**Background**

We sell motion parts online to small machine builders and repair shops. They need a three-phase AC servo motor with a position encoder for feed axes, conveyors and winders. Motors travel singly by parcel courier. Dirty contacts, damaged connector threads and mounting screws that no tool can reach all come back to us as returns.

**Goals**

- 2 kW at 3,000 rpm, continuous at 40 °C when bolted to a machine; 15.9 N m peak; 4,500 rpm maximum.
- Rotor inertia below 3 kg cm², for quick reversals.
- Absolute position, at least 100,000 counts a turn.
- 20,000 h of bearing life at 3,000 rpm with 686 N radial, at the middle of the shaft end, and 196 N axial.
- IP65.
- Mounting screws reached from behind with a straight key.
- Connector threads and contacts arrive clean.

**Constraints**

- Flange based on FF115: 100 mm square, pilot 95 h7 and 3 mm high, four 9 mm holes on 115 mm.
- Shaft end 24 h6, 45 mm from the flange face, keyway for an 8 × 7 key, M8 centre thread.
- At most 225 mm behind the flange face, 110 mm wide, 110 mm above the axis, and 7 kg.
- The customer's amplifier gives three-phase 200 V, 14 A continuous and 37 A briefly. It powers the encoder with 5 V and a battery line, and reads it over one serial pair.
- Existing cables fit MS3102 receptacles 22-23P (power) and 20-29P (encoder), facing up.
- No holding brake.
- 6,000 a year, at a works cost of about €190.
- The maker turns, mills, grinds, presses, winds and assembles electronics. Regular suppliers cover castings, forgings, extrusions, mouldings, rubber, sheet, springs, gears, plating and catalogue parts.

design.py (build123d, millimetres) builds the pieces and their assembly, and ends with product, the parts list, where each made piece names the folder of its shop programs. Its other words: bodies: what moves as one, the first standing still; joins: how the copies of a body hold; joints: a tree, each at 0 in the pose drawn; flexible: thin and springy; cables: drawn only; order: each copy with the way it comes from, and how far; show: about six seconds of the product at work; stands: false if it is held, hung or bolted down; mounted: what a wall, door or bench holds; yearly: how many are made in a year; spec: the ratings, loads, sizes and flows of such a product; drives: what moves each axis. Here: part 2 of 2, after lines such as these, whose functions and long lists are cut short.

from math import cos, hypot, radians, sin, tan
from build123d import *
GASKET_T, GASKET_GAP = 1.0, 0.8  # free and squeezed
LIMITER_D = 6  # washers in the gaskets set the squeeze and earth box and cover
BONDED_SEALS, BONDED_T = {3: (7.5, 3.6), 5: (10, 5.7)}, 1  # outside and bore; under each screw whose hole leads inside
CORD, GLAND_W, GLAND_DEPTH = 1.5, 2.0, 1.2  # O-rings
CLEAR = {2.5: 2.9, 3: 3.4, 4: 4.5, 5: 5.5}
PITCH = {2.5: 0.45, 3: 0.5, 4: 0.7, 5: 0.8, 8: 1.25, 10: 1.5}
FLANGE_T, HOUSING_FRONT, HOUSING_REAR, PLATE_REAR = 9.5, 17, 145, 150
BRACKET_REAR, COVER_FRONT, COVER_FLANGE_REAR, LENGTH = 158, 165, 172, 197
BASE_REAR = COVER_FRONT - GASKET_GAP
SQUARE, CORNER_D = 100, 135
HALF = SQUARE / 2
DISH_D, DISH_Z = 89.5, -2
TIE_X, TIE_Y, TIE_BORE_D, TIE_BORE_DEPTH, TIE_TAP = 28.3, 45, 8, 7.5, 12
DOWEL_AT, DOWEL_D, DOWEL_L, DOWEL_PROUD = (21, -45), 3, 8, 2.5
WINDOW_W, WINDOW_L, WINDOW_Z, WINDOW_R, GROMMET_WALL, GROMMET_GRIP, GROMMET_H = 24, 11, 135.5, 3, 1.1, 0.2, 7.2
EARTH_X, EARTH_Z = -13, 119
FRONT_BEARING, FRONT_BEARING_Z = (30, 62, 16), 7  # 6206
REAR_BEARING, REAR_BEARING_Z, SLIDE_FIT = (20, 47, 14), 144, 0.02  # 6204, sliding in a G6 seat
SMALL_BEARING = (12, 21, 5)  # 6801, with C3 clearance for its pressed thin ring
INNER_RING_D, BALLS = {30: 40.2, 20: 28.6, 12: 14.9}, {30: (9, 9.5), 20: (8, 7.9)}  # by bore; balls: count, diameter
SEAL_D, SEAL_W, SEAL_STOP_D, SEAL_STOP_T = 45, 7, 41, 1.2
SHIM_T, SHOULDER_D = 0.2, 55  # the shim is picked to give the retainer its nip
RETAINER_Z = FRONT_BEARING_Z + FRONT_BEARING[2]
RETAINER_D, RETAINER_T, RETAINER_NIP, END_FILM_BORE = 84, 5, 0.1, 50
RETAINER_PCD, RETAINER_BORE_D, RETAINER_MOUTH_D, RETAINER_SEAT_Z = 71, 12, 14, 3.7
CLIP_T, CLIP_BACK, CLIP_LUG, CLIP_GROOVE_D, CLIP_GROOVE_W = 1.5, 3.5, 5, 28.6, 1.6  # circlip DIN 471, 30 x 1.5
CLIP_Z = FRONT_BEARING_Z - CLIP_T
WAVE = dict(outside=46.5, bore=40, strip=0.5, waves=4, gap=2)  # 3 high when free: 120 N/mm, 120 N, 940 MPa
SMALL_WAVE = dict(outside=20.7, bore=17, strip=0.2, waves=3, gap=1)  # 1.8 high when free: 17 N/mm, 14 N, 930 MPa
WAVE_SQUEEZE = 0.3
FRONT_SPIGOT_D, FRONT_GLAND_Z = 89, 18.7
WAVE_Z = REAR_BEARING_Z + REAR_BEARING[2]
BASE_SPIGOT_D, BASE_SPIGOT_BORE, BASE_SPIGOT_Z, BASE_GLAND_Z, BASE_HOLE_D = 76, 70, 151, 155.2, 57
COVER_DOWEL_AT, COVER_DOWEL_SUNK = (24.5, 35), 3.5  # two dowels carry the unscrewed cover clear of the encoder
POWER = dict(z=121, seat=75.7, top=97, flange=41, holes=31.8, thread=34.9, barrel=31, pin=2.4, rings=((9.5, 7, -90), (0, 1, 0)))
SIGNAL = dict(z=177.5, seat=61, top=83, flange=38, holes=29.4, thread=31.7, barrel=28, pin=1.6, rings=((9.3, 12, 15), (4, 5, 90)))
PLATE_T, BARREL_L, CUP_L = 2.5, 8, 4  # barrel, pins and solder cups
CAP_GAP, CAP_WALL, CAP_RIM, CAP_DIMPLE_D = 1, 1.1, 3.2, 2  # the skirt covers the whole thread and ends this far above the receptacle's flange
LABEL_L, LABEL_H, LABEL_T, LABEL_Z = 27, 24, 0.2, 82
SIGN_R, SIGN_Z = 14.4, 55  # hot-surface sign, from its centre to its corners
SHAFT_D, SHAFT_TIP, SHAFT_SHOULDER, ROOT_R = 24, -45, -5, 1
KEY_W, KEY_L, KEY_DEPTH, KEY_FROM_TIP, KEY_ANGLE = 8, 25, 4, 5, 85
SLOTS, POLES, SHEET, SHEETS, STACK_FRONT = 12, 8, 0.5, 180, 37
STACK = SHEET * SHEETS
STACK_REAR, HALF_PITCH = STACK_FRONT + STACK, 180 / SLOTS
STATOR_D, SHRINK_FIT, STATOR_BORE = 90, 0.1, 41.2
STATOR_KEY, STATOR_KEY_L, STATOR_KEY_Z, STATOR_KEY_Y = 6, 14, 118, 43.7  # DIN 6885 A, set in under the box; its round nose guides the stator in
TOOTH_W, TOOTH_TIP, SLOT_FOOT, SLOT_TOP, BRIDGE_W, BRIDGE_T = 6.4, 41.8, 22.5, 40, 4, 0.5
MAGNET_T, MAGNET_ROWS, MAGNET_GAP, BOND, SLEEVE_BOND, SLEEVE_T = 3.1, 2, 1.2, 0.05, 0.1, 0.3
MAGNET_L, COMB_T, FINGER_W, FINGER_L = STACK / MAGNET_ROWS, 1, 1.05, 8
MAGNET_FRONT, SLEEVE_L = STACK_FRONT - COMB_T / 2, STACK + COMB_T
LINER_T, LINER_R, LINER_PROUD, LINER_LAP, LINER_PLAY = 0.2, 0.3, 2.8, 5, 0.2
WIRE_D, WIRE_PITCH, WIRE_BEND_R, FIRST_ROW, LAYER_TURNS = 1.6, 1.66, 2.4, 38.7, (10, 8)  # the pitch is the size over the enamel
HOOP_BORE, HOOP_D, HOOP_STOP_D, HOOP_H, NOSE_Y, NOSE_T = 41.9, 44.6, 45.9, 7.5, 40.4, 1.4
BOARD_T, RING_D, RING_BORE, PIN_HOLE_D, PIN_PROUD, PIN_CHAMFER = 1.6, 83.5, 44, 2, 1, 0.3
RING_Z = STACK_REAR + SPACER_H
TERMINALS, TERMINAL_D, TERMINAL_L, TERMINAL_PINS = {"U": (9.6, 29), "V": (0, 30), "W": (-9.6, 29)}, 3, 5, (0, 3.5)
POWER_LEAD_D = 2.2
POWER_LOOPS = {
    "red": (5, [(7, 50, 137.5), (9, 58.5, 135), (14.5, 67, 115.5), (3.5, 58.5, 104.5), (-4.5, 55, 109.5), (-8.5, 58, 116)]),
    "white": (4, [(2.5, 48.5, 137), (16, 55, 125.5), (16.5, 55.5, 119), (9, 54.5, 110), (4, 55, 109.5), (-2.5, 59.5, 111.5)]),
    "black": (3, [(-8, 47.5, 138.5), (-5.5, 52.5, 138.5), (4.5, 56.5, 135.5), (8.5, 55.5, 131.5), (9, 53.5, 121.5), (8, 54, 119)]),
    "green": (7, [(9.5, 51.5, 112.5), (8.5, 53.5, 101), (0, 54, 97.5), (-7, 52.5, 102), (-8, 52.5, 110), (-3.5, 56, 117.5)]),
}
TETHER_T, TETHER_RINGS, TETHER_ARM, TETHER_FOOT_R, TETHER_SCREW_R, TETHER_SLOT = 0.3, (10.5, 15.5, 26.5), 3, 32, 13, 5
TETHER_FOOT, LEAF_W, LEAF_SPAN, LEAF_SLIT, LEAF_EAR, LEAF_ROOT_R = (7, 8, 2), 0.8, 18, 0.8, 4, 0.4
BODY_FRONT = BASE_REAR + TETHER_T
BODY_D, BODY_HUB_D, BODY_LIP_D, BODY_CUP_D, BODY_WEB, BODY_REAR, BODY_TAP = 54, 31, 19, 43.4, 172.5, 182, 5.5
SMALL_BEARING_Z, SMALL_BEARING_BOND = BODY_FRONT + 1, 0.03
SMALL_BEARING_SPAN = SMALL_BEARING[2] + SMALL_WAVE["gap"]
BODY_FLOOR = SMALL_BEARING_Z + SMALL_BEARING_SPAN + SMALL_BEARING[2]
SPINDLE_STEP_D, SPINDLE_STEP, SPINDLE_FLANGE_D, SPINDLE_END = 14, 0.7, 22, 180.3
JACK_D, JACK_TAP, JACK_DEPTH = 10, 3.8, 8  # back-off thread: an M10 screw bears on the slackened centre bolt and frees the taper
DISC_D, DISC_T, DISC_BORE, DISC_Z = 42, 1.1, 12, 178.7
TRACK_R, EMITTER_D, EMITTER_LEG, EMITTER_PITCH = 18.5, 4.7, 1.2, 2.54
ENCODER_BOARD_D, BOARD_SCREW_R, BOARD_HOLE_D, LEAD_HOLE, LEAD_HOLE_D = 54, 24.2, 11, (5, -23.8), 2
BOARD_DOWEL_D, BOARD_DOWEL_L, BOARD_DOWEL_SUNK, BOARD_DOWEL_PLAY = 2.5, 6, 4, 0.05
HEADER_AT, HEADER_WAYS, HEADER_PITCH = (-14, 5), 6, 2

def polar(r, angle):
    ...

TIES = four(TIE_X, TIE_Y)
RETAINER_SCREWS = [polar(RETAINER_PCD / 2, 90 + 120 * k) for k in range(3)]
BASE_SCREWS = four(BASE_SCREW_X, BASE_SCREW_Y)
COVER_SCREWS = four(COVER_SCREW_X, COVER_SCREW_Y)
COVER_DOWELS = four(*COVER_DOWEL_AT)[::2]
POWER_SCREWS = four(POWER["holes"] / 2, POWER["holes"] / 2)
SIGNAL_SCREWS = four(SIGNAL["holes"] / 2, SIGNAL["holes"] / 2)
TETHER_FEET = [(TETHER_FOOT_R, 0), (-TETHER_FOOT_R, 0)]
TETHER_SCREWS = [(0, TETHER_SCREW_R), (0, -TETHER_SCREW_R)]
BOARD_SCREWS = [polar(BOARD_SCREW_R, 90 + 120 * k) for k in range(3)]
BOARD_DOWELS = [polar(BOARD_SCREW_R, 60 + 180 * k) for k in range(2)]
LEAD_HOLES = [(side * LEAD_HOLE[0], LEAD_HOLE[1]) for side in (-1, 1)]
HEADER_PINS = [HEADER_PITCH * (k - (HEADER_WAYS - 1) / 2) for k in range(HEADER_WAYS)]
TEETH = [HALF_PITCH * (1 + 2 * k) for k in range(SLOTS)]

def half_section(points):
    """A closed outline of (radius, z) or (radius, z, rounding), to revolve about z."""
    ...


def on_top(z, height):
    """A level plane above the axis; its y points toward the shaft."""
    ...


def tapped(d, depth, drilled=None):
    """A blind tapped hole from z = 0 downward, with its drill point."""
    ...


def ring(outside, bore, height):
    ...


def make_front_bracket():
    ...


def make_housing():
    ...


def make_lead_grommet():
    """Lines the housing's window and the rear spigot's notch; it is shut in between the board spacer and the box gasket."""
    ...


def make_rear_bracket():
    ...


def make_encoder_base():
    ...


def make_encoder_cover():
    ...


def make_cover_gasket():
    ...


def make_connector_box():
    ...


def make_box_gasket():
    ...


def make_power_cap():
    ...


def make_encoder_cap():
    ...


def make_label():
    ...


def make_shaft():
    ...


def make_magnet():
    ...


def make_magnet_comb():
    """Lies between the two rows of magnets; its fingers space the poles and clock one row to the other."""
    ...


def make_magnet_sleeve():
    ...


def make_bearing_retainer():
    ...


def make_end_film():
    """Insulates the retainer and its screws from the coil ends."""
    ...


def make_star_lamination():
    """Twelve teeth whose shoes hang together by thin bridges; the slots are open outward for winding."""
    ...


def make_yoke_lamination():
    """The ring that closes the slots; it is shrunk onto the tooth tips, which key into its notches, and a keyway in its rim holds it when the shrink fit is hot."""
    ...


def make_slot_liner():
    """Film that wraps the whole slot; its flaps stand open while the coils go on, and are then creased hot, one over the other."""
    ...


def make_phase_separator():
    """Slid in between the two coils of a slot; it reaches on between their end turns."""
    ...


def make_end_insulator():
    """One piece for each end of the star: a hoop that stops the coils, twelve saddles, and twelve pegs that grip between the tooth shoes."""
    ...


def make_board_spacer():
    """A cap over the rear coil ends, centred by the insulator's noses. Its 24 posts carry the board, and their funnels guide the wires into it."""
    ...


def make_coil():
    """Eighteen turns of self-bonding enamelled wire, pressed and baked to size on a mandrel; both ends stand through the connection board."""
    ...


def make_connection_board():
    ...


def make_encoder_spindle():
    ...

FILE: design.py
def body_contours():
    """(radius, z): the outside from the front, the inside from the rear."""
    seat = (SMALL_BEARING[1] + SMALL_BEARING_BOND) / 2
    return (
        [(BODY_HUB_D / 2, BODY_FRONT), (BODY_HUB_D / 2, BODY_WEB), (BODY_D / 2, BODY_WEB), (BODY_D / 2, BODY_REAR)],
        [(BODY_CUP_D / 2, BODY_REAR), (BODY_CUP_D / 2, BODY_FLOOR), (seat + 0.3, BODY_FLOOR), (seat, BODY_FLOOR - 0.3), (seat, SMALL_BEARING_Z),
         (BODY_LIP_D / 2, SMALL_BEARING_Z), (BODY_LIP_D / 2, BODY_FRONT)],
    )


def make_encoder_body():
    with BuildPart() as part:
        revolve(half_section(sum(body_contours(), [])), Axis.Z)
        with Locations((0, 0, BODY_REAR)):
            with Locations(BOARD_SCREWS):
                add(tapped(2.5, BODY_TAP), mode=Mode.SUBTRACT)
            with Locations(BOARD_DOWELS):
                Hole(BOARD_DOWEL_D / 2, BOARD_DOWEL_SUNK + 1)
            with Locations(LEAD_HOLES):
                Hole(LEAD_HOLE_D / 2, BODY_REAR - BODY_WEB)
            with Locations((0, -TRACK_R)):
                Hole(EMITTER_D / 2 + BOND, BODY_REAR - BODY_WEB)
        with Locations(Pos(0, 0, BODY_FRONT) * Rot(0, 180, 0)), Locations(TETHER_SCREWS):
            add(tapped(2.5, BODY_TAP), mode=Mode.SUBTRACT)
    return part.part


def make_encoder_tether():
    """A flat frame on two pairs of leaves, square to each other: stiff against turning, soft across and along the axis."""
    bore, hub, frame = TETHER_RINGS
    window = hub + LEAF_SLIT
    with BuildPart() as part:
        with BuildSketch() as plan:
            Rectangle(2 * TETHER_FOOT_R, TETHER_ARM)
            Circle(frame)
            RectangleRounded(2 * frame, LEAF_SPAN + 2 * LEAF_EAR, LEAF_EAR)
            with Locations(TETHER_FEET):
                RectangleRounded(*TETHER_FOOT)
            Circle(window, mode=Mode.SUBTRACT)
            RectangleRounded(LEAF_SPAN, 2 * window, LEAF_ROOT_R, mode=Mode.SUBTRACT)
            Circle(hub)
            Rectangle(TETHER_ARM, 2 * window + LEAF_W)
            fillet([v for v in plan.vertices() if abs(min(abs(v.X), abs(v.Y)) - TETHER_ARM / 2) < 0.01 or abs(hypot(v.X, v.Y) - window) < 0.01], LEAF_ROOT_R)
            # a slit frees each leaf from the frame
            with PolarLocations(window + LEAF_W + LEAF_SLIT / 2, 2, 90):
                SlotOverall(LEAF_SPAN, LEAF_SLIT, rotation=90, mode=Mode.SUBTRACT)
            with PolarLocations(frame - LEAF_W - LEAF_SLIT / 2, 2):
                SlotOverall(LEAF_SPAN, LEAF_SLIT, rotation=90, mode=Mode.SUBTRACT)
            Circle(bore, mode=Mode.SUBTRACT)
            with Locations(TETHER_SCREWS):
                Circle(CLEAR[2.5] / 2, mode=Mode.SUBTRACT)
            with Locations(TETHER_FEET):
                SlotOverall(TETHER_SLOT, CLEAR[3], rotation=90, mode=Mode.SUBTRACT)
        extrude(amount=TETHER_T)
    return part.part


def make_encoder_board():
    with BuildPart() as part:
        add(ring(ENCODER_BOARD_D, BOARD_HOLE_D, BOARD_T))
        with Locations(BOARD_SCREWS):
            Hole(1.35)
        with Locations(BOARD_DOWELS):
            Hole((BOARD_DOWEL_D + BOARD_DOWEL_PLAY) / 2)
        with Locations(LEAD_HOLES + [(HEADER_AT[0] + x, HEADER_AT[1]) for x in HEADER_PINS]):
            Hole(0.4)
    return part.part


# ---------------------------------------------------------------- bought parts
def inner_ring(bearing):
    bore, outside, width = bearing
    with BuildPart() as part:
        add(ring(INNER_RING_D[bore], bore, width))
        if bore in BALLS:
            count, ball = BALLS[bore]
            chamfer(part.edges().filter_by(GeomType.CIRCLE).group_by(SortBy.RADIUS)[0], ROOT_R)
            with Locations((0, 0, width / 2)):
                Torus((bore + outside) / 4, ball / 2 - 0.2, mode=Mode.SUBTRACT)
                with PolarLocations((bore + outside) / 4, count, 90):
                    Sphere(ball / 2)
    return part.part


def outer_ring(bearing):
    """With the seals."""
    bore, outside, width = bearing
    with BuildPart() as part:
        add(ring(outside, INNER_RING_D[bore] + 0.2, width))
        chamfer(part.edges().filter_by(GeomType.CIRCLE).group_by(SortBy.RADIUS)[-1], 0.3)
        if bore in BALLS:
            with Locations((0, 0, width / 2)):
                Cylinder((bore + outside - INNER_RING_D[bore]) / 2, width - 3, mode=Mode.SUBTRACT)
                Torus((bore + outside) / 4, BALLS[bore][1] / 2 + 0.03, mode=Mode.SUBTRACT)
    return part.part


def make_oil_seal():
    """Its sprung lip faces the driven machine."""
    r, out = FRONT_BEARING[0] / 2, SEAL_D / 2 + 0.1
    with BuildPart() as part:
        revolve(half_section([(out, 0), (out, SEAL_W - 0.8), (out - 0.5, SEAL_W), (r + 0.6, SEAL_W), (r + 0.8, 4), (r - 0.1, 1.8), (r + 0.8, 0.6), (r + 2.6, 0.6), (r + 2.9, 1.8),
                              (r + 2, 3.4), (r + 2.2, SEAL_W - 1.8), (out - 2.2, SEAL_W - 1.8), (out - 1.8, 0)]), Axis.Z)
    return part.part


def wave_washer(outside, bore, strip, waves, gap):
    # drawn almost as fitted
    rise = (gap + WAVE_SQUEEZE - strip) / 2
    rims = [Edge.make_spline([Vector(*polar(d / 2, a), rise * (1 + cos(radians(waves * a)))) for a in range(0, 360, 15)], periodic=True) for d in (bore, outside)]
    with BuildPart() as part:
        add(Solid.extrude(Face.make_surface_from_curves(*rims), (0, 0, strip)))
    return part.part


def make_circlip():
    r, shift, eye = CLIP_GROOVE_D / 2, 0.7, 3.6
    with BuildPart() as part:
        with BuildSketch():
            with Locations((0, -shift)):
                Circle(r + CLIP_BACK - shift)
            Rectangle(2 * eye + CLIP_LUG, r + CLIP_LUG + 1, align=(Align.CENTER, Align.MIN))
            Circle(r + CLIP_LUG, mode=Mode.INTERSECT)
            Circle(r, mode=Mode.SUBTRACT)
            Rectangle(2 * eye - CLIP_LUG, r + CLIP_LUG + 1, align=(Align.CENTER, Align.MIN), mode=Mode.SUBTRACT)
            with Locations((eye, r + 2.2), (-eye, r + 2.2)):
                Circle(1, mode=Mode.SUBTRACT)
        extrude(amount=CLIP_T)
    return part.part


def cap_screw(d, length):
    """M4 to ISO 4762, M5 with the low head of DIN 7984."""
    head, high, key = {4: (7, 4, 3), 5: (8.5, 3.5, 3)}[d]
    with BuildPart() as part:
        revolve(half_section([(0, -length), (0.38 * d, -length), (d / 2, 0.12 * d - length), (d / 2, 0), (head / 2, 0), (head / 2, high - 0.1 * d), (head / 2 - 0.1 * d, high), (0, high)]), Axis.Z)
        with BuildSketch(Plane.XY.offset(high)):
            RegularPolygon(key / 2, 6, major_radius=False)
        extrude(amount=-0.55 * d, mode=Mode.SUBTRACT)
    return part.part


SEMS_STACK = {3: 1.3, 4: 1.8}  # a plain and a spring washer, captive under the head


def pan_screw(d, length, washer=0):
    head, high = {2.5: (5, 2.1), 3: (5.6, 2.4), 4: (8, 3.1)}[d]
    z = SEMS_STACK[d] if washer else 0
    under = [(washer / 2, 0), (washer / 2, 0.5), (head / 2 - 0.3, 0.5), (head / 2 - 0.3, z)] if washer else []
    with BuildPart() as part:
        with BuildSketch(Plane.XZ) as side:
            Polygon((0, z - length), (0.38 * d, z - length), (d / 2, z + 0.12 * d - length), (d / 2, 0), *under, (head / 2, z), (head / 2, z + high), (0, z + high), align=None)
            fillet(side.vertices().group_by(Axis.Y)[-1].sort_by(Axis.X)[-1], 0.55 * high)
        revolve(axis=Axis.Z)
        with BuildSketch(Plane.XZ, Plane.YZ):
            Polygon((-0.2 * d, z + 0.4 * high), (0.2 * d, z + 0.4 * high), (0.45 * d, z + high), (-0.45 * d, z + high), align=None)
        extrude(amount=0.12 * d, both=True, mode=Mode.SUBTRACT)
    return part.part


def make_stator_key():
    with BuildPart() as part:
        with BuildSketch():
            SlotOverall(STATOR_KEY_L, STATOR_KEY, rotation=90)
        extrude(amount=STATOR_KEY)
        chamfer(part.edges().filter_by(Axis.Z, reverse=True), 0.3)
    return part.part


def dowel_pin(d, length):
    with BuildPart() as part:
        Cylinder(d / 2, length, align=(Align.CENTER, Align.CENTER, Align.MIN))
        chamfer(part.edges().filter_by(GeomType.CIRCLE), 0.3)
    return part.part


def contacts(shell):
    return [polar(r, start + 360 * k / count) for r, count, start in shell["rings"] for k in range(count)]


def receptacle_plate(shell):
    with BuildSketch() as sketch:
        RectangleRounded(shell["flange"], shell["flange"], (shell["flange"] - shell["holes"]) / 2)
        with GridLocations(shell["holes"], shell["holes"], 2, 2):
            Circle(1.6, mode=Mode.SUBTRACT)
    return sketch.sketch


def receptacle(shell):
    """Square flange on z = 0, threaded shell with its key and pins above, solder cups below."""
    # the UNEF thread is drawn plain, and insulator and contacts as one with the shell
    top, r, deep = shell["top"] - shell["seat"] - GASKET_GAP, shell["thread"] / 2, 14
    with BuildPart() as part:
        extrude(receptacle_plate(shell), PLATE_T)
        revolve(half_section([(0, -BARREL_L), (shell["barrel"] / 2, -BARREL_L), (shell["barrel"] / 2, 1), (r - 0.9, 1), (r - 0.9, PLATE_T + 1.5), (r, PLATE_T + 2.4),
                              (r, top - 0.7), (r - 0.7, top), (r - 2.2, top), (r - 2.2, top - deep), (0, top - deep)]), Axis.Z)
        with BuildSketch(Plane.XY.offset(top - deep)):
            with Locations(contacts(shell)):
                Circle(shell["pin"] / 2)
            with Locations((0, r - 2.4)):
                Rectangle(2, 2)
        extrude(amount=deep - 2)
        with BuildSketch(Plane.XY.offset(-BARREL_L)), Locations(contacts(shell)):
            Circle(shell["pin"] / 2 + 0.7)
            Circle(shell["pin"] / 2 + 0.2, mode=Mode.SUBTRACT)
        extrude(amount=-CUP_L)
    return part.part


def receptacle_gasket(shell):
    with BuildPart() as part:
        extrude(receptacle_plate(shell), GASKET_T)
        Hole(shell["barrel"] / 2 + 0.5)
    return part.part


def make_phase_terminal():
    """Two solder pins with a crimp barrel square to them; z = 0 lies on the board."""
    with BuildPart() as part:
        with BuildSketch(Plane.XZ.offset(1.2)), Locations((0, TERMINAL_D / 2)):
            RectangleRounded(TERMINAL_D, TERMINAL_D, 1)
        extrude(amount=-TERMINAL_L - 1.2)
        with Locations([(0, y) for y in TERMINAL_PINS]):
            Cylinder(WIRE_D / 2, BOARD_T + PIN_PROUD, align=(Align.CENTER, Align.CENTER, Align.MAX))
    return part.part


LUG_T, LUG_L, LUG_D = 0.8, 11, 4


def make_earth_lug():
    with BuildPart() as part:
        with BuildSketch():
            Circle(4)
            Rectangle(LUG_L - 2, 3, align=(Align.MIN, Align.CENTER))
            Circle(2.15, mode=Mode.SUBTRACT)
        extrude(amount=LUG_T)
        with BuildSketch(Plane.YZ.offset(LUG_L)), Locations((0, LUG_D / 2)):
            RectangleRounded(LUG_D, LUG_D, 1.4)
        extrude(amount=-5)
    return part.part


def make_hot_surface_sign():
    """Lies flat on top of the housing, its point toward the shaft; the print is left undrawn."""
    with BuildPart() as part:
        with BuildSketch() as sign:
            Polygon(*[polar(SIGN_R, 90 + 120 * k) for k in range(3)], align=None)
            fillet(sign.vertices(), 1)
        extrude(amount=LABEL_T)
    return part.part


def make_emitter():
    """TO-46 can with its lens toward +z; its rim bears on z = 0."""
    with BuildPart() as part:
        revolve(half_section([(0, -0.3), (2.7, -0.3), (2.7, 0), (EMITTER_D / 2, 0), (EMITTER_D / 2, 4), (1.9, 4), (1.2, 4.7), (0, 5)]), Axis.Z)
        with BuildSketch(), GridLocations(EMITTER_PITCH, 0, 2, 1):
            Circle(0.25)
        extrude(amount=-EMITTER_LEG)
    return part.part


HEADER_W, HEADER_H, HEADER_L, PLUG_W, PLUG_H, PLUG_BACK = 13.9, 4.8, 7.6, 12.6, 3.4, -8.2  # JST PH, side entry


def plug_section():
    with BuildSketch(Plane.XZ.offset(1)) as sketch:
        with Locations((0, HEADER_H / 2)):
            Rectangle(PLUG_W, PLUG_H)
            Rectangle(7, HEADER_H / 2, align=(Align.CENTER, Align.MIN))
    return sketch.sketch


def make_header():
    with BuildPart() as part:
        with Locations((0, 1.35)):
            Box(HEADER_W, HEADER_L, HEADER_H, align=(Align.CENTER, Align.MAX, Align.MIN))
        extrude(plug_section(), HEADER_L, mode=Mode.SUBTRACT)
        with BuildSketch(), Locations([(x, 0) for x in HEADER_PINS]):
            Circle(0.3)
        extrude(amount=-BOARD_T - 0.8)
    return part.part


def make_plug():
    with BuildPart() as part:
        extrude(plug_section(), -PLUG_BACK - 1)
    return part.part


# ---------------------------------------------------------------- places
MOTOR = Plane((0, 0, HALF), (-1, 0, 0), (0, 1, 0)).location
ROTOR = MOTOR * Rot(0, 0, KEY_ANGLE)
FORWARD = Rot(0, 180, 0)
SQUEEZE = (GASKET_T - GASKET_GAP) / 2
BOARD_REAR = BODY_REAR + BOARD_T


def station(z, at=(0, 0)):
    return MOTOR * Pos(*at, z)


def above(z, height, at=(0, 0)):
    return MOTOR * on_top(z, height).location * Pos(*at)


if __name__ == "__main__":
    star, yoke, liner, insulator, coil = make_star_lamination(), make_yoke_lamination(), make_slot_liner(), make_end_insulator(), make_coil()
    separator, magnet, terminal = make_phase_separator(), make_magnet(), make_phase_terminal()
    dowel, board_dowel = dowel_pin(DOWEL_D, DOWEL_L), dowel_pin(BOARD_DOWEL_D, BOARD_DOWEL_L)
    limiter, lead_sleeve = ring(LIMITER_D, 3.2, GASKET_GAP), ring(LEAD_HOLE_D + 0.1, 1.1, BODY_REAR - BODY_WEB + 0.5)
    small_inner, small_outer = inner_ring(SMALL_BEARING), outer_ring(SMALL_BEARING)
    front_screw, rear_screw, base_screw, retainer_screw = cap_screw(4, 20), cap_screw(4, 12), cap_screw(4, 14), cap_screw(5, 25)
    power_screw, signal_screw, cover_screw = pan_screw(3, 35), pan_screw(3, 10, 6), pan_screw(3, 40)
    small_seal, large_seal = (ring(*sizes, BONDED_T) for sizes in BONDED_SEALS.values())
    foot_screw, tether_screw, board_screw = pan_screw(3, 5), pan_screw(2.5, 5), pan_screw(2.5, 6)
    assembly = Compound(children=[
        MOTOR * make_housing(),  # Housing-1
        MOTOR * make_front_bracket(),  # Front bracket-1
        MOTOR * make_rear_bracket(),  # Rear bracket-1
        MOTOR * make_encoder_base(),  # Encoder base-1
        MOTOR * make_encoder_cover(),  # Encoder cover-1
        station(BASE_REAR - SQUEEZE) * make_cover_gasket(),  # Cover gasket-1
        above(POWER["z"], HALF + GASKET_GAP) * make_connector_box(),  # Connector box-1
        above(POWER["z"], HALF - SQUEEZE) * make_box_gasket(),  # Box gasket-1
        *[station(BASE_REAR, at) * limiter for at in COVER_SCREWS],  # Gasket limiter
        *[above(POWER["z"], HALF, at) * limiter for at in POWER_SCREWS],  # Gasket limiter
        above(POWER["z"], POWER["seat"] - SQUEEZE) * receptacle_gasket(POWER),  # Power receptacle gasket-1
        above(POWER["z"], POWER["seat"] + GASKET_GAP) * receptacle(POWER),  # Power receptacle-1
        above(POWER["z"], POWER["top"]) * make_power_cap(),  # Power cap-1
        above(SIGNAL["z"], SIGNAL["seat"] - SQUEEZE) * receptacle_gasket(SIGNAL),  # Encoder receptacle gasket-1
        above(SIGNAL["z"], SIGNAL["seat"] + GASKET_GAP) * receptacle(SIGNAL),  # Encoder receptacle-1
        above(SIGNAL["z"], SIGNAL["top"]) * make_encoder_cap(),  # Encoder cap-1
        station(LABEL_Z, (HALF, 0)) * make_label(),  # Label-1
        above(SIGN_Z, HALF) * make_hot_surface_sign(),  # Hot-surface sign-1
        ROTOR * make_shaft(),  # Shaft-1
        *[ROTOR * Pos(0, 0, MAGNET_FRONT + row * (MAGNET_L + COMB_T)) * Rot(0, 0, 360 * k / POLES) * magnet for row in range(MAGNET_ROWS) for k in range(POLES)],  # Magnet
        ROTOR * Pos(0, 0, MAGNET_FRONT + MAGNET_L) * make_magnet_comb(),  # Magnet comb-1
        ROTOR * Pos(0, 0, MAGNET_FRONT) * make_magnet_sleeve(),  # Magnet sleeve-1
        ROTOR * Pos(0, 0, CLIP_Z) * make_circlip(),  # Circlip-1
        station(FRONT_BEARING_Z) * inner_ring(FRONT_BEARING),  # Front bearing inner ring-1
        station(FRONT_BEARING_Z) * outer_ring(FRONT_BEARING),  # Front bearing outer ring-1
        station(REAR_BEARING_Z) * inner_ring(REAR_BEARING),  # Rear bearing inner ring-1
        station(REAR_BEARING_Z) * outer_ring(REAR_BEARING),  # Rear bearing outer ring-1
        station(RETAINER_Z) * make_bearing_retainer(),  # Bearing retainer-1
        station(RETAINER_Z + RETAINER_T) * make_end_film(),  # End film-1
        station(FRONT_BEARING_Z - SHIM_T) * ring(FRONT_BEARING[1] - 1, SHOULDER_D, SHIM_T),  # Shim-1
        station(WAVE_Z - WAVE_SQUEEZE / 2) * wave_washer(**WAVE),  # Wave washer-1
        station(DISH_Z) * make_oil_seal(),  # Oil seal-1
        station(FRONT_GLAND_Z + GLAND_W / 2) * Torus((FRONT_SPIGOT_D - CORD) / 2, CORD / 2),  # Front O-ring-1
        station(HOUSING_REAR - GLAND_DEPTH / 2) * Torus((STATOR_D + CORD) / 2, CORD / 2),  # Rear O-ring-1
        station(BASE_GLAND_Z + GLAND_W / 2) * Torus((BASE_SPIGOT_D - CORD) / 2, CORD / 2),  # Encoder O-ring-1
        *[station(STACK_FRONT + k * SHEET) * star for k in range(SHEETS)],  # Star lamination
        *[station(STACK_FRONT + k * SHEET) * yoke for k in range(SHEETS)],  # Yoke lamination
        *[station(STACK_FRONT - LINER_PROUD) * Rot(0, 0, angle - HALF_PITCH) * liner for angle in TEETH],  # Slot liner
        *[station(STACK_FRONT + STACK / 2) * Rot(0, 0, angle - HALF_PITCH) * Pos(-LINER_T / 2, HOOP_STOP_D / 2) * Plane.YZ.location * separator for angle in TEETH],  # Phase separator
        station(STACK_FRONT) * Rot(0, 0, HALF_PITCH) * FORWARD * insulator,  # End insulator-1
        station(STACK_REAR) * Rot(0, 0, HALF_PITCH) * insulator,  # End insulator-2
        *[station(STACK_FRONT) * Rot(0, 0, angle) * coil for angle in TEETH],  # Coil
        above(STATOR_KEY_Z, STATOR_KEY_Y) * make_stator_key(),  # Stator key-1
        above(WINDOW_Z, HALF - GROMMET_H - SQUEEZE) * make_lead_grommet(),  # Lead grommet-1
        station(STACK_REAR) * make_board_spacer(),  # Board spacer-1
        station(RING_Z) * make_connection_board(),  # Connection board-1
        *[station(RING_Z, at) * FORWARD * terminal for at in TERMINALS.values()],  # Phase terminal
        above(EARTH_Z, HALF, (EARTH_X, 0)) * make_earth_lug(),  # Earth lug-1
        above(EARTH_Z, HALF + LUG_T, (EARTH_X, 0)) * pan_screw(4, 8, 8),  # Earth screw-1
        ROTOR * make_encoder_spindle(),  # Encoder spindle-1
        station(DISC_Z) * ring(DISC_D, DISC_BORE, DISC_T),  # Code disc-1
        station(SPINDLE_END - JACK_DEPTH) * cap_screw(4, 30),  # Centre bolt-1
        MOTOR * make_encoder_body(),  # Encoder body-1
        *[station(SMALL_BEARING_Z + k * SMALL_BEARING_SPAN) * small_inner for k in range(2)],  # Encoder bearing inner ring
        *[station(SMALL_BEARING_Z + k * SMALL_BEARING_SPAN) * small_outer for k in range(2)],  # Encoder bearing outer ring
        station(SMALL_BEARING_Z + SMALL_BEARING[2]) * ring(SPINDLE_STEP_D, SMALL_BEARING[0] + 0.1, SMALL_WAVE["gap"]),  # Encoder bearing spacer-1
        station(SMALL_BEARING_Z + SMALL_BEARING[2] - WAVE_SQUEEZE / 2) * wave_washer(**SMALL_WAVE),  # Encoder wave washer-1
        station(BASE_REAR) * make_encoder_tether(),  # Encoder tether-1
        station(BODY_WEB, (0, -TRACK_R)) * make_emitter(),  # Emitter-1
        *[station(BODY_WEB - 0.5, at) * lead_sleeve for at in LEAD_HOLES],  # Lead sleeve
        station(BODY_REAR) * make_encoder_board(),  # Encoder board-1
        station(BOARD_REAR, HEADER_AT) * make_header(),  # Encoder header-1
        station(BOARD_REAR, HEADER_AT) * make_plug(),  # Encoder plug-1
        *[station(z, DOWEL_AT) * dowel for z in (HOUSING_FRONT - DOWEL_PROUD, HOUSING_REAR + DOWEL_PROUD - DOWEL_L)],  # Dowel
        *[station(BASE_REAR - COVER_DOWEL_SUNK, at) * dowel for at in COVER_DOWELS],  # Dowel
        *[station(BODY_REAR - BOARD_DOWEL_SUNK, at) * board_dowel for at in BOARD_DOWELS],  # Board dowel
        *[station(TIE_BORE_DEPTH, at) * FORWARD * front_screw for at in TIES],  # Front screw
        *[station(RETAINER_SEAT_Z, at) * FORWARD * large_seal for at in RETAINER_SCREWS],  # Retainer screw seal
        *[station(RETAINER_SEAT_Z - BONDED_T, at) * FORWARD * retainer_screw for at in RETAINER_SCREWS],  # Retainer screw
        *[station(PLATE_REAR, at) * rear_screw for at in TIES],  # Rear screw
        *[station(BASE_REAR, at) * base_screw for at in BASE_SCREWS],  # Base screw
        *[station(LENGTH, at) * small_seal for at in COVER_SCREWS],  # Screw seal
        *[station(LENGTH + BONDED_T, at) * cover_screw for at in COVER_SCREWS],  # Cover screw
        *[station(BODY_FRONT, at) * foot_screw for at in TETHER_FEET],  # Tether foot screw
        *[station(BASE_REAR, at) * FORWARD * tether_screw for at in TETHER_SCREWS],  # Tether hub screw
        *[station(BOARD_REAR, at) * board_screw for at in BOARD_SCREWS],  # Board screw
        *[above(POWER["z"], POWER["seat"] + GASKET_GAP + PLATE_T, at) * small_seal for at in POWER_SCREWS],  # Screw seal
        *[above(POWER["z"], POWER["seat"] + GASKET_GAP + PLATE_T + BONDED_T, at) * power_screw for at in POWER_SCREWS],  # Power receptacle screw
        *[above(SIGNAL["z"], SIGNAL["seat"] + GASKET_GAP + PLATE_T, at) * signal_screw for at in SIGNAL_SCREWS],  # Encoder receptacle screw
    ])


# ---------------------------------------------------------------- the product
FRONT, REAR, UP = [0, -1, 0], [0, 1, 0], [0, 0, 1]
BLACK, RED = "#2c2c31 paint", "#b5282a plastic"


def copies(name, count, first=1):
    return [f"{name}-{k}" for k in range(first, first + count)]


def put(names, way=None, travel=None):
    step = {"put": [names] if isinstance(names, str) else names}
    return {**step, "from": way, "travel": travel} if way else step


def outward(angle):
    return [sin(radians(angle)), 0, cos(radians(angle))]


def bearing(name, k=1):
    return [f"{name} bearing inner ring-{k}", f"{name} bearing outer ring-{k}"]


def made(name, material, finish, **more):
    return {name: {"folder": name.lower().replace(" ", "_"), "material": material, "finish": finish, **more}}


def screw(name, d, reach, finish="blackened steel"):
    return {"bought": name, "material": "steel", "finish": finish, "threads": [{"male": True, "d": d, "pitch": PITCH[d], "from": [0, 0, 0], "to": [0, 0, -reach]}]}


def sems(d, length, **more):
    return screw(f"pan head sems screw M{d}x{length}, cross recess, captive spring and plain washers", d, length - SEMS_STACK[d], **more)


def lead(d, colour, *marks):
    """A wire through (point, direction) pairs given in the motor's frame."""
    return {"d": d, "finish": f"{colour} plastic", "through": [["frame", [-x, z, y + HALF], [-u, w, v]] for (x, y, z), (u, v, w) in marks]}


def solder_cup(shell, k):
    x, y = contacts(shell)[k]
    return (x, shell["seat"] + GASKET_GAP - BARREL_L - CUP_L + 0.5, shell["z"] - y), (0, 1, 0)


def power_lead(colour, start):
    """From its terminal, in a service loop under the receptacle, up into its solder cup."""
    cup, loop = POWER_LOOPS[colour]
    end = solder_cup(POWER, cup)
    points = [Vector(point) for point in (start[-1][0], *loop, end[0])]
    steps = [(b - a) / (b - a).length ** 2 for a, b in zip(points, points[1:])]
    return lead(POWER_LEAD_D, colour, *start, *[(point, (a + b).normalized()) for point, a, b in zip(loop, steps, steps[1:])], end)


def phase_lead(colour, at):
    return power_lead(colour, [((at[0], y, RING_Z - TERMINAL_D / 2), (0, 1, 0)) for y in (at[1] + TERMINAL_L, SLOT_TOP)])


def encoder_lead(colour, pin, cup):
    """From the plug, in a service loop behind the board, up into the pedestal."""
    r, y, z, end = -HEADER_AT[0] - pin, HEADER_AT[1] + PLUG_BACK, BOARD_REAR + HEADER_H / 2, solder_cup(SIGNAL, cup)
    return lead(1.1, colour, ((-r, y, z), (0, -1, 0)), ((0, y - r, z + 4), (1, 0, 0)), ((r, y, z + 4), (0, 1, 0)), ((2 - pin, 28, z + 4), (-0.2, 1, 0)), end)


def emitter_lead(colour, hole):
    """From the emitter's leg in a half circle, then through its sleeve to the board."""
    leg, mouth = (Vector(*at, BODY_WEB - EMITTER_LEG) for at in ((EMITTER_PITCH / 2 * (1 if hole[0] > 0 else -1), -TRACK_R), hole))
    bow = Edge.make_tangent_arc(leg, (0, 0, -1), mouth)
    return lead(0.9, colour, *[(bow @ (k / 6), bow % (k / 6)) for k in range(7)], ((*hole, BODY_REAR), (0, 0, 1)))


STARS, YOKES, MAGNETS = copies("Star lamination", SHEETS), copies("Yoke lamination", SHEETS), copies("Magnet", POLES * MAGNET_ROWS)
COILS, LINERS, SEPARATORS = copies("Coil", SLOTS), copies("Slot liner", SLOTS), copies("Phase separator", SLOTS)

product = {
    "name": "Three-phase AC servo motor, 2 kW, 100 mm flange",
    "yearly": 6000,
    "pieces": {
        **made("Housing", "aluminium 6063-T6", BLACK),
        **made("Front bracket", "aluminium A356", "#666c74 aluminium"),  # the flange face is bare and the edges are painted black
        **made("Rear bracket", "aluminium A380", BLACK),
        **made("Encoder base", "aluminium A380", BLACK),
        **made("Encoder cover", "aluminium A380", BLACK),
        **made("Connector box", "aluminium A380", BLACK),
        **made("Cover gasket", "rubber NBR", "black rubber"),
        **made("Box gasket", "rubber NBR", "black rubber"),
        **made("Power cap", "LDPE", RED, flexible=True),
        **made("Encoder cap", "LDPE", RED, flexible=True),
        **made("Label", "PET", "#c9c9c9 plastic"),
        **made("Shaft", "steel C45", "steel"),
        **made("Magnet comb", "PPS-GF40", "#e6dfc8 plastic"),
        **made("Magnet sleeve", "stainless steel 304", "stainless steel"),
        **made("Bearing retainer", "structural steel S355", "zinc steel"),
        **made("Lead grommet", "silicone", "black rubber"),
        **made("Star lamination", "electrical steel M400-50A", "steel"),
        **made("Yoke lamination", "electrical steel M400-50A", "steel"),
        # the three films are a class F laminate on a polyester core
        **made("End film", "PET", "#eee8d5 plastic"),
        **made("Slot liner", "PET", "#eee8d5 plastic", flexible=True, set=True),
        **made("Phase separator", "PET", "#eee8d5 plastic"),
        **made("End insulator", "PPS-GF40", "#e6dfc8 plastic"),
        **made("Board spacer", "PPS-GF40", "#e6dfc8 plastic"),
        **made("Coil", "copper", "copper"),  # enamelled winding wire
        **made("Connection board", "FR4", "green plastic"),
        **made("Encoder spindle", "stainless steel 303", "stainless steel"),
        **made("Encoder body", "aluminium 6061-T6", "aluminium"),
        **made("Encoder tether", "stainless spring steel 301", "stainless steel"),
        **made("Encoder board", "FR4", "green plastic"),
        "Magnet": {"bought": "sintered NdFeB arc magnet N48SH, nickel plated, 13.9 x 3.1 x 45", "material": "NdFeB", "finish": "nickel", "grams": 13.6},
        "Front bearing inner ring": {"bought": "deep-groove ball bearing 6206-2RS, 30 x 62 x 16", "material": "bearing steel 100Cr6", "finish": "steel", "grams": 92},
        "Front bearing outer ring": {"bought": "deep-groove ball bearing 6206-2RS, 30 x 62 x 16", "material": "bearing steel 100Cr6", "finish": "steel", "grams": 108},
        "Rear bearing inner ring": {"bought": "deep-groove ball bearing 6204-2RS, 20 x 47 x 14", "material": "bearing steel 100Cr6", "finish": "steel", "grams": 47},
        "Rear bearing outer ring": {"bought": "deep-groove ball bearing 6204-2RS, 20 x 47 x 14", "material": "bearing steel 100Cr6", "finish": "steel", "grams": 60},
        "Encoder bearing inner ring": {"bought": "deep-groove ball bearing 6801-ZZ C3, 12 x 21 x 5", "material": "bearing steel 100Cr6", "finish": "steel", "grams": 2},
        "Encoder bearing outer ring": {"bought": "deep-groove ball bearing 6801-ZZ C3, 12 x 21 x 5", "material": "bearing steel 100Cr6", "finish": "steel", "grams": 4},
        "Shim": {"bought": "shim washer 55 x 61 x 0.2", "material": "steel", "finish": "steel", "grams": 1},
        "Wave washer": {"bought": "wave spring washer for a 6204 bearing, 40 x 46.5 x 0.5, four waves, 3 high, 120 N at 2", "material": "spring steel", "finish": "blackened steel", "grams": 1.7, "flexible": True},
        "Encoder wave washer": {"bought": "wave spring washer for a 6801 bearing, 17 x 20.7 x 0.2, three waves, 1.8 high, 14 N at 1", "material": "spring steel", "finish": "blackened steel", "grams": 0.2, "flexible": True},
        "Encoder bearing spacer": {"bought": "shim ring 12 x 14 x 1", "material": "steel", "finish": "steel", "grams": 0.3},
        "Circlip": {"bought": "circlip DIN 471 30 x 1.5", "material": "spring steel", "finish": "blackened steel", "grams": 3.3, "flexible": True},
        "Oil seal": {"bought": "radial shaft seal DIN 3760 A 30 x 45 x 7", "material": "rubber FKM", "finish": "black rubber", "grams": 10},

        "Front O-ring": {"bought": "ORING 86x1.5", "material": "rubber FKM"},
        "Rear O-ring": {"bought": "ORING 90x1.5", "material": "rubber FKM"},
        "Encoder O-ring": {"bought": "ORING 73x1.5", "material": "rubber FKM"},
        "Power receptacle": {"bought": "sealed box receptacle connector MS3102 22-23P, 8 pins, 500 V 23 A", "material": "aluminium", "finish": "#252527 paint", "grams": 55},
        "Encoder receptacle": {"bought": "sealed box receptacle connector MS3102 20-29P, 17 pins", "material": "aluminium", "finish": "#252527 paint", "grams": 42},
        "Power receptacle gasket": {"bought": "flange gasket for MS3102 shell 22, 1 mm", "material": "rubber NBR", "finish": "black rubber", "grams": 1},
        "Encoder receptacle gasket": {"bought": "flange gasket for MS3102 shell 20, 1 mm", "material": "rubber NBR", "finish": "black rubber", "grams": 1},
        "Phase terminal": {"bought": "right-angle board-in crimp terminal for 2 mm2, two pins, 25 A", "material": "copper", "finish": "tin", "grams": 0.5},
        "Earth lug": {"bought": "crimp ring terminal M4 for 2 mm2", "material": "copper", "finish": "tin", "grams": 0.8},
        "Code disc": {"bought": "chrome-on-glass absolute code disc 42 x 12 x 1.1", "material": "glass", "finish": "clear", "grams": 4},
        "Emitter": {"bought": "red point-source LED with collimating lens, TO-46, 1.9 V 50 mA", "finish": "nickel", "grams": 0.4},
        "Lead sleeve": {"bought": "silicone insulating sleeve 1.1 x 2.1, 10 long", "material": "silicone", "finish": "black rubber", "grams": 0.03},
        "Gasket limiter": {"bought": "spacer washer 3.2 x 6 x 0.8, zinc plated", "material": "steel", "finish": "zinc steel", "grams": 0.13},
        "Encoder header": {"bought": "JST S6B-PH-K 6-way header, side entry, 2 A, to 105 C", "material": "PA6", "finish": "white plastic", "grams": 0.4},
        "Encoder plug": {"bought": "JST PHR-6 keyed 6-way connector with crimp contacts, 2 A, to 105 C", "material": "PA6", "finish": "white plastic", "grams": 0.4},
        # the bonded washers' rubber lips and the oil seal's steel case and garter spring are left undrawn
        "Screw seal": {"bought": "self-centring bonded sealing washer M3, 3.6 x 7.5 x 1, steel and NBR", "material": "steel", "finish": "blackened steel", "grams": 0.2},
        "Retainer screw seal": {"bought": "self-centring bonded sealing washer M5, 5.7 x 10 x 1, steel and NBR", "material": "steel", "finish": "blackened steel", "grams": 0.3},
        "Stator key": {"bought": "parallel key DIN 6885 A 6 x 6 x 14", "material": "steel C45", "finish": "steel", "grams": 3.6},
        "Hot-surface sign": {"bought": "self-adhesive warning sign ISO 7010-W017, hot surface, 25 mm a side, for 150 C", "material": "PET", "finish": "#f2c200 plastic", "grams": 0.1},
        "Dowel": {"bought": "ISO2338 3x8"},
        "Board dowel": {"bought": "ISO2338 2.5x6"},
        # screws without a spring washer are set with thread locker; joins lists it for the turning one only
        "Front screw": {"bought": "ISO4762 M4x20", "finish": "blackened steel"},
        "Rear screw": {"bought": "ISO4762 M4x12", "finish": "blackened steel"},
        "Base screw": {"bought": "ISO4762 M4x14", "finish": "blackened steel"},
        "Retainer screw": screw("low head socket screw DIN 7984 M5x25", 5, 25),
        "Centre bolt": {"bought": "ISO4762 M4x30", "finish": "blackened steel"},
        "Earth screw": sems(4, 8, finish="zinc steel"),
        "Tether foot screw": {"bought": "ISO7045 M3x5"},
        "Tether hub screw": {"bought": "ISO7045 M2.5x5"},
        "Board screw": {"bought": "ISO7045 M2.5x6"},
        "Cover screw": screw("pan head screw JIS B 1111 M3x40, cross recess", 3, 40),
        "Power receptacle screw": screw("pan head screw JIS B 1111 M3x35, cross recess", 3, 35),
        "Encoder receptacle screw": sems(3, 10),
    },
    "bodies": {
        "frame": ["Housing-1"],
        "rotor": ["Shaft-1", *MAGNETS, "Magnet comb-1", "Magnet sleeve-1", "Front bearing inner ring-1", "Circlip-1", "Rear bearing inner ring-1",
                  "Encoder spindle-1", "Code disc-1", "Centre bolt-1", *copies("Encoder bearing inner ring", 2), "Encoder bearing spacer-1"],
    },
    "joins": [
        *[[a, b, "glue"] for stack in (STARS, YOKES) for a, b in zip(stack, stack[1:])],  # bonding varnish, baked under pressure
        *[[name, "Housing-1", "press"] for name in YOKES],  # a shrink fit
        *[[STARS[k], YOKES[k], "press"] for k in (0, SHEETS // 2, -1)],
        ["Stator key-1", "Housing-1", "glue"],
        ["Lead grommet-1", "Housing-1", "press"],
        ["End film-1", "Bearing retainer-1", "glue"],
        ["End insulator-1", STARS[0], "press"],
        ["End insulator-2", STARS[-1], "press"],
        # the wound stator is dipped and baked; the resin bonds all that touches, not only these pairs
        ["Board spacer-1", YOKES[-1], "glue"],
        *[[name, STARS[SHEETS // 2], "glue"] for name in LINERS],
        *[[a, b, "glue"] for others in (COILS, SEPARATORS) for a, b in zip(others, LINERS)],
        *[[name, "Connection board-1", "solder"] for name in COILS + copies("Phase terminal", 3)],
        *[[name, other, "glue"] for name in MAGNETS for other in ("Shaft-1", "Magnet sleeve-1")],
        ["Magnet comb-1", "Shaft-1", "glue"],
        ["Front bearing inner ring-1", "Shaft-1", "press"],
        ["Circlip-1", "Shaft-1", "snap"],
        ["Rear bearing inner ring-1", "Shaft-1", "press"],
        ["Oil seal-1", "Front bracket-1", "press"],
        *[[name, "Housing-1", "press"] for name in copies("Dowel", 2)],
        *[[name, "Encoder base-1", "press"] for name in copies("Dowel", 2, 3)],
        *[[name, "Encoder body-1", "press"] for name in copies("Board dowel", 2)],
        *[[name, "Encoder spindle-1", "press"] for name in copies("Encoder bearing inner ring", 2)],
        *[[name, "Encoder body-1", "glue"] for name in copies("Encoder bearing outer ring", 2)],  # retaining compound, cured while the wave washer spreads the rings
        *[[name, "Encoder body-1", "press"] for name in copies("Lead sleeve", 2)],
        ["Centre bolt-1", "Shaft-1", "glue"],  # thread locker
        ["Code disc-1", "Encoder spindle-1", "glue"],
        ["Emitter-1", "Encoder body-1", "glue"],
        ["Encoder header-1", "Encoder board-1", "solder"],
        ["Encoder plug-1", "Encoder header-1", "press"],  # a friction lock
        ["Power cap-1", "Power receptacle-1", "press"],
        ["Encoder cap-1", "Encoder receptacle-1", "press"],
        ["Label-1", "Housing-1", "glue"],
        ["Hot-surface sign-1", "Housing-1", "glue"],
    ],
    "joints": [{"name": "shaft", "type": "hinge", "on": "frame", "moves": "rotor", "at": [0, FRONT_BEARING_Z + FRONT_BEARING[2] / 2, HALF], "axis": FRONT}],
    "drives": [{"joint": "shaft", "by": ["Coil-1", "Magnet-1"], "rated": 6.37, "peak": 15.9, "speed": 4500 * 6, "brake": False}],  # rated torque to 3000 rpm; all coils drive all magnets
    "stands": False,  # it lies steady on its underside, but runs only with its flange bolted on
    "mounted": ["Front bracket-1"],
    # Rails, both from the separate amplifier, which also holds the breaker, the overload trip, the contactor and the emergency stop:
    #   power: three-phase 200 V, 14 A rated, 37 A peak; power receptacle -> red, white and black leads of 2 mm2 -> phase terminals
    #     -> connection board -> four coils in series a phase -> star point; green lead -> earth lug on the housing's bare metal
    #   encoder: 5 V 0.1 A, 3.6 V battery, serial pair and shield; encoder receptacle -> six leads of 0.14 mm2 -> plug -> encoder board;
    #     the shield goes on through a board screw, the encoder body and the tether to the frame; a thermistor on the board trips the amplifier at 100 C
    #   emitter: 16 mA from the encoder board, by two leads through the encoder body's rim
    "cables": [
        *[phase_lead(colour, at) for colour, at in zip(POWER_LOOPS, TERMINALS.values())],
        power_lead("green", [((EARTH_X + LUG_L, HALF + LUG_D / 2, EARTH_Z), (1, 0, 0))]),
        *[encoder_lead(colour, pin, 11 - k) for k, (colour, pin) in enumerate(zip(("red", "black", "orange", "blue", "white", "grey"), HEADER_PINS))],
        *[emitter_lead(colour, hole) for colour, hole in zip(("black", "red"), LEAD_HOLES)],
    ],
    "order": [
        {"group": "yoke", "steps": [put(YOKES[0]), *[put(name, REAR, 5) for name in YOKES[1:]]]},
        {"group": "connection board", "steps": [put("Connection board-1"), put(copies("Phase terminal", 3), FRONT, 10)]},
        {"group": "stator", "steps": [
            put(STARS[0]),
            *[put(name, REAR, 5) for name in STARS[1:]],
            put(LINERS, REAR, 95),
            put("End insulator-1", FRONT, 10),
            put("End insulator-2", REAR, 10),
            *[put(name, outward(angle), 30) for name, angle in zip(COILS, TEETH)],  # the two open flaps beside a tooth are pinched together over its tip, and lead the coil on
            put(SEPARATORS, FRONT, 110),  # the liners' flaps are then folded down
            put("@yoke", FRONT, 105),  # warmed to 150 C
            put("Board spacer-1", REAR, 20),
            put("@connection board", REAR, 15),  # the coil ends are soldered on its open rear face
        ]},
        {"group": "rotor core", "steps": [
            put("Shaft-1"),
            put("Magnet comb-1", REAR, 90),
            *[put(name, outward(KEY_ANGLE + 360 * k / POLES), 10) for k, name in enumerate(MAGNETS)],
            put("Magnet sleeve-1", REAR, 125),  # the rotor is then balanced and magnetised
        ]},
        {"group": "rotor", "steps": [
            put("Front bracket-1"),
            put("Shim-1", REAR, 25),
            put(bearing("Front"), REAR, 25),
            put("Bearing retainer-1", REAR, 10),
            put(copies("Retainer screw seal", 3), FRONT, 15),
            put(copies("Retainer screw", 3), FRONT, 35),
            put("End film-1", REAR, 5),
            put("Front O-ring-1", REAR, 15),
            put("@rotor core", REAR, 80),  # a sleeve through the seal's bore backs the inner ring
            put("Circlip-1", FRONT, 55),
            put("Oil seal-1", FRONT, 55),
        ]},
        {"group": "encoder board", "steps": [put("Encoder board-1"), put("Encoder header-1", REAR, 10)]},
        {"group": "spindle", "steps": [
            put("Encoder spindle-1"),
            put(bearing("Encoder", 2), FRONT, 30),
            put(["Encoder bearing spacer-1", "Encoder wave washer-1"], FRONT, 25),
            put(bearing("Encoder", 1), FRONT, 25),
        ]},
        {"group": "encoder", "steps": [
            put("Encoder body-1"),
            put(copies("Board dowel", 2), REAR, 10),
            put(["Emitter-1", *copies("Lead sleeve", 2)], FRONT, 20),
            put("@spindle", REAR, 35),
            put("Code disc-1", REAR, 10),  # its track is centred under a camera, on the turning spindle, before the glue is cured
            put("Encoder tether-1", FRONT, 20),
            put(copies("Tether hub screw", 2), FRONT, 25),
            put("@encoder board", REAR, 10),
            put(copies("Board screw", 3), REAR, 15),
        ]},
        put("Housing-1"),
        put("Dowel-1", FRONT, 10),
        put("Dowel-2", REAR, 10),
        put("Stator key-1", UP, 10),
        put("@stator", REAR, 125),  # along the key, into the housing at 150 C
        put("Lead grommet-1", UP, 10),
        put("@rotor", FRONT, 150),
        put(copies("Front screw", 4), FRONT, 75),
        put(bearing("Rear"), REAR, 25),
        put("Wave washer-1", REAR, 10),
        {"group": "rear bracket", "steps": [put("Rear bracket-1"), put("Rear O-ring-1", FRONT, 10)]},
        put("@rear bracket", REAR, 25),
        put(copies("Rear screw", 4), REAR, 25),
        {"group": "encoder base", "steps": [put("Encoder base-1"), put("Encoder O-ring-1", FRONT, 10), put(copies("Dowel", 2, 3), REAR, 10)]},
        put("@encoder base", REAR, 15),
        put(copies("Base screw", 4), REAR, 20),
        put("@encoder", REAR, 25),
        put("Centre bolt-1", REAR, 50),
        put(copies("Tether foot screw", 2), REAR, 30),
        put("Cover gasket-1", REAR, 30),
        put(copies("Gasket limiter", 4), REAR, 30),
        {"group": "cover", "steps": [
            put("Encoder cover-1"),
            put("Encoder receptacle gasket-1", UP, 10),
            put("Encoder receptacle-1", UP, 20),
            put(copies("Encoder receptacle screw", 4), UP, 30),
        ]},
        {"put": ["Encoder plug-1"], "path": [[0, 0, -5.8], [0, 20, 0]]},
        put("@cover", REAR, 35),
        put(copies("Screw seal", 4), REAR, 10),
        put(copies("Cover screw", 4), REAR, 45),
        put("Earth lug-1", UP, 40),
        put("Earth screw-1", UP, 40),
        put("Box gasket-1", UP, 40),
        put(copies("Gasket limiter", 4, 5), UP, 40),
        put("Connector box-1", UP, 40),
        put("Power receptacle gasket-1", UP, 10),
        put("Power receptacle-1", UP, 25),
        put(copies("Screw seal", 4, 5), UP, 25),
        put(copies("Power receptacle screw", 4), UP, 55),
        put("Label-1", [-1, 0, 0], 10),
        put("Hot-surface sign-1", UP, 10),
        put(["Power cap-1", "Encoder cap-1"], UP, 30),
    ],
    "show": [
        {"move": {"shaft": 90}, "seconds": 0.8},
        {"move": {"shaft": 270}, "seconds": 0.8},
        {"move": {"shaft": -90}, "seconds": 1.4},
        {"move": {"shaft": 1080}, "seconds": 3, "steady": True},
    ],
    "spec": {
        "size": [SQUARE, LENGTH - SHAFT_TIP, HALF + POWER["top"] + CAP_WALL],
        "grams": 6200,
        "volts": 200,
        "watts": 2000,
        "ip": 65,
        "mates": [["Front bracket-1", "PCD 115"], ["Shaft-1", "M8"]],
        "loads": [
            {"on": "Shaft-1", "newtons": 686, "way": [0, 0, -1], "at": [0, (SHAFT_TIP + SHAFT_SHOULDER) / 2, HALF]},
            {"on": "Shaft-1", "newtons": 196, "way": REAR, "at": [0, SHAFT_TIP, HALF]},
            {"joint": "shaft", "newton_metres": 15.9},
        ],
    },
}
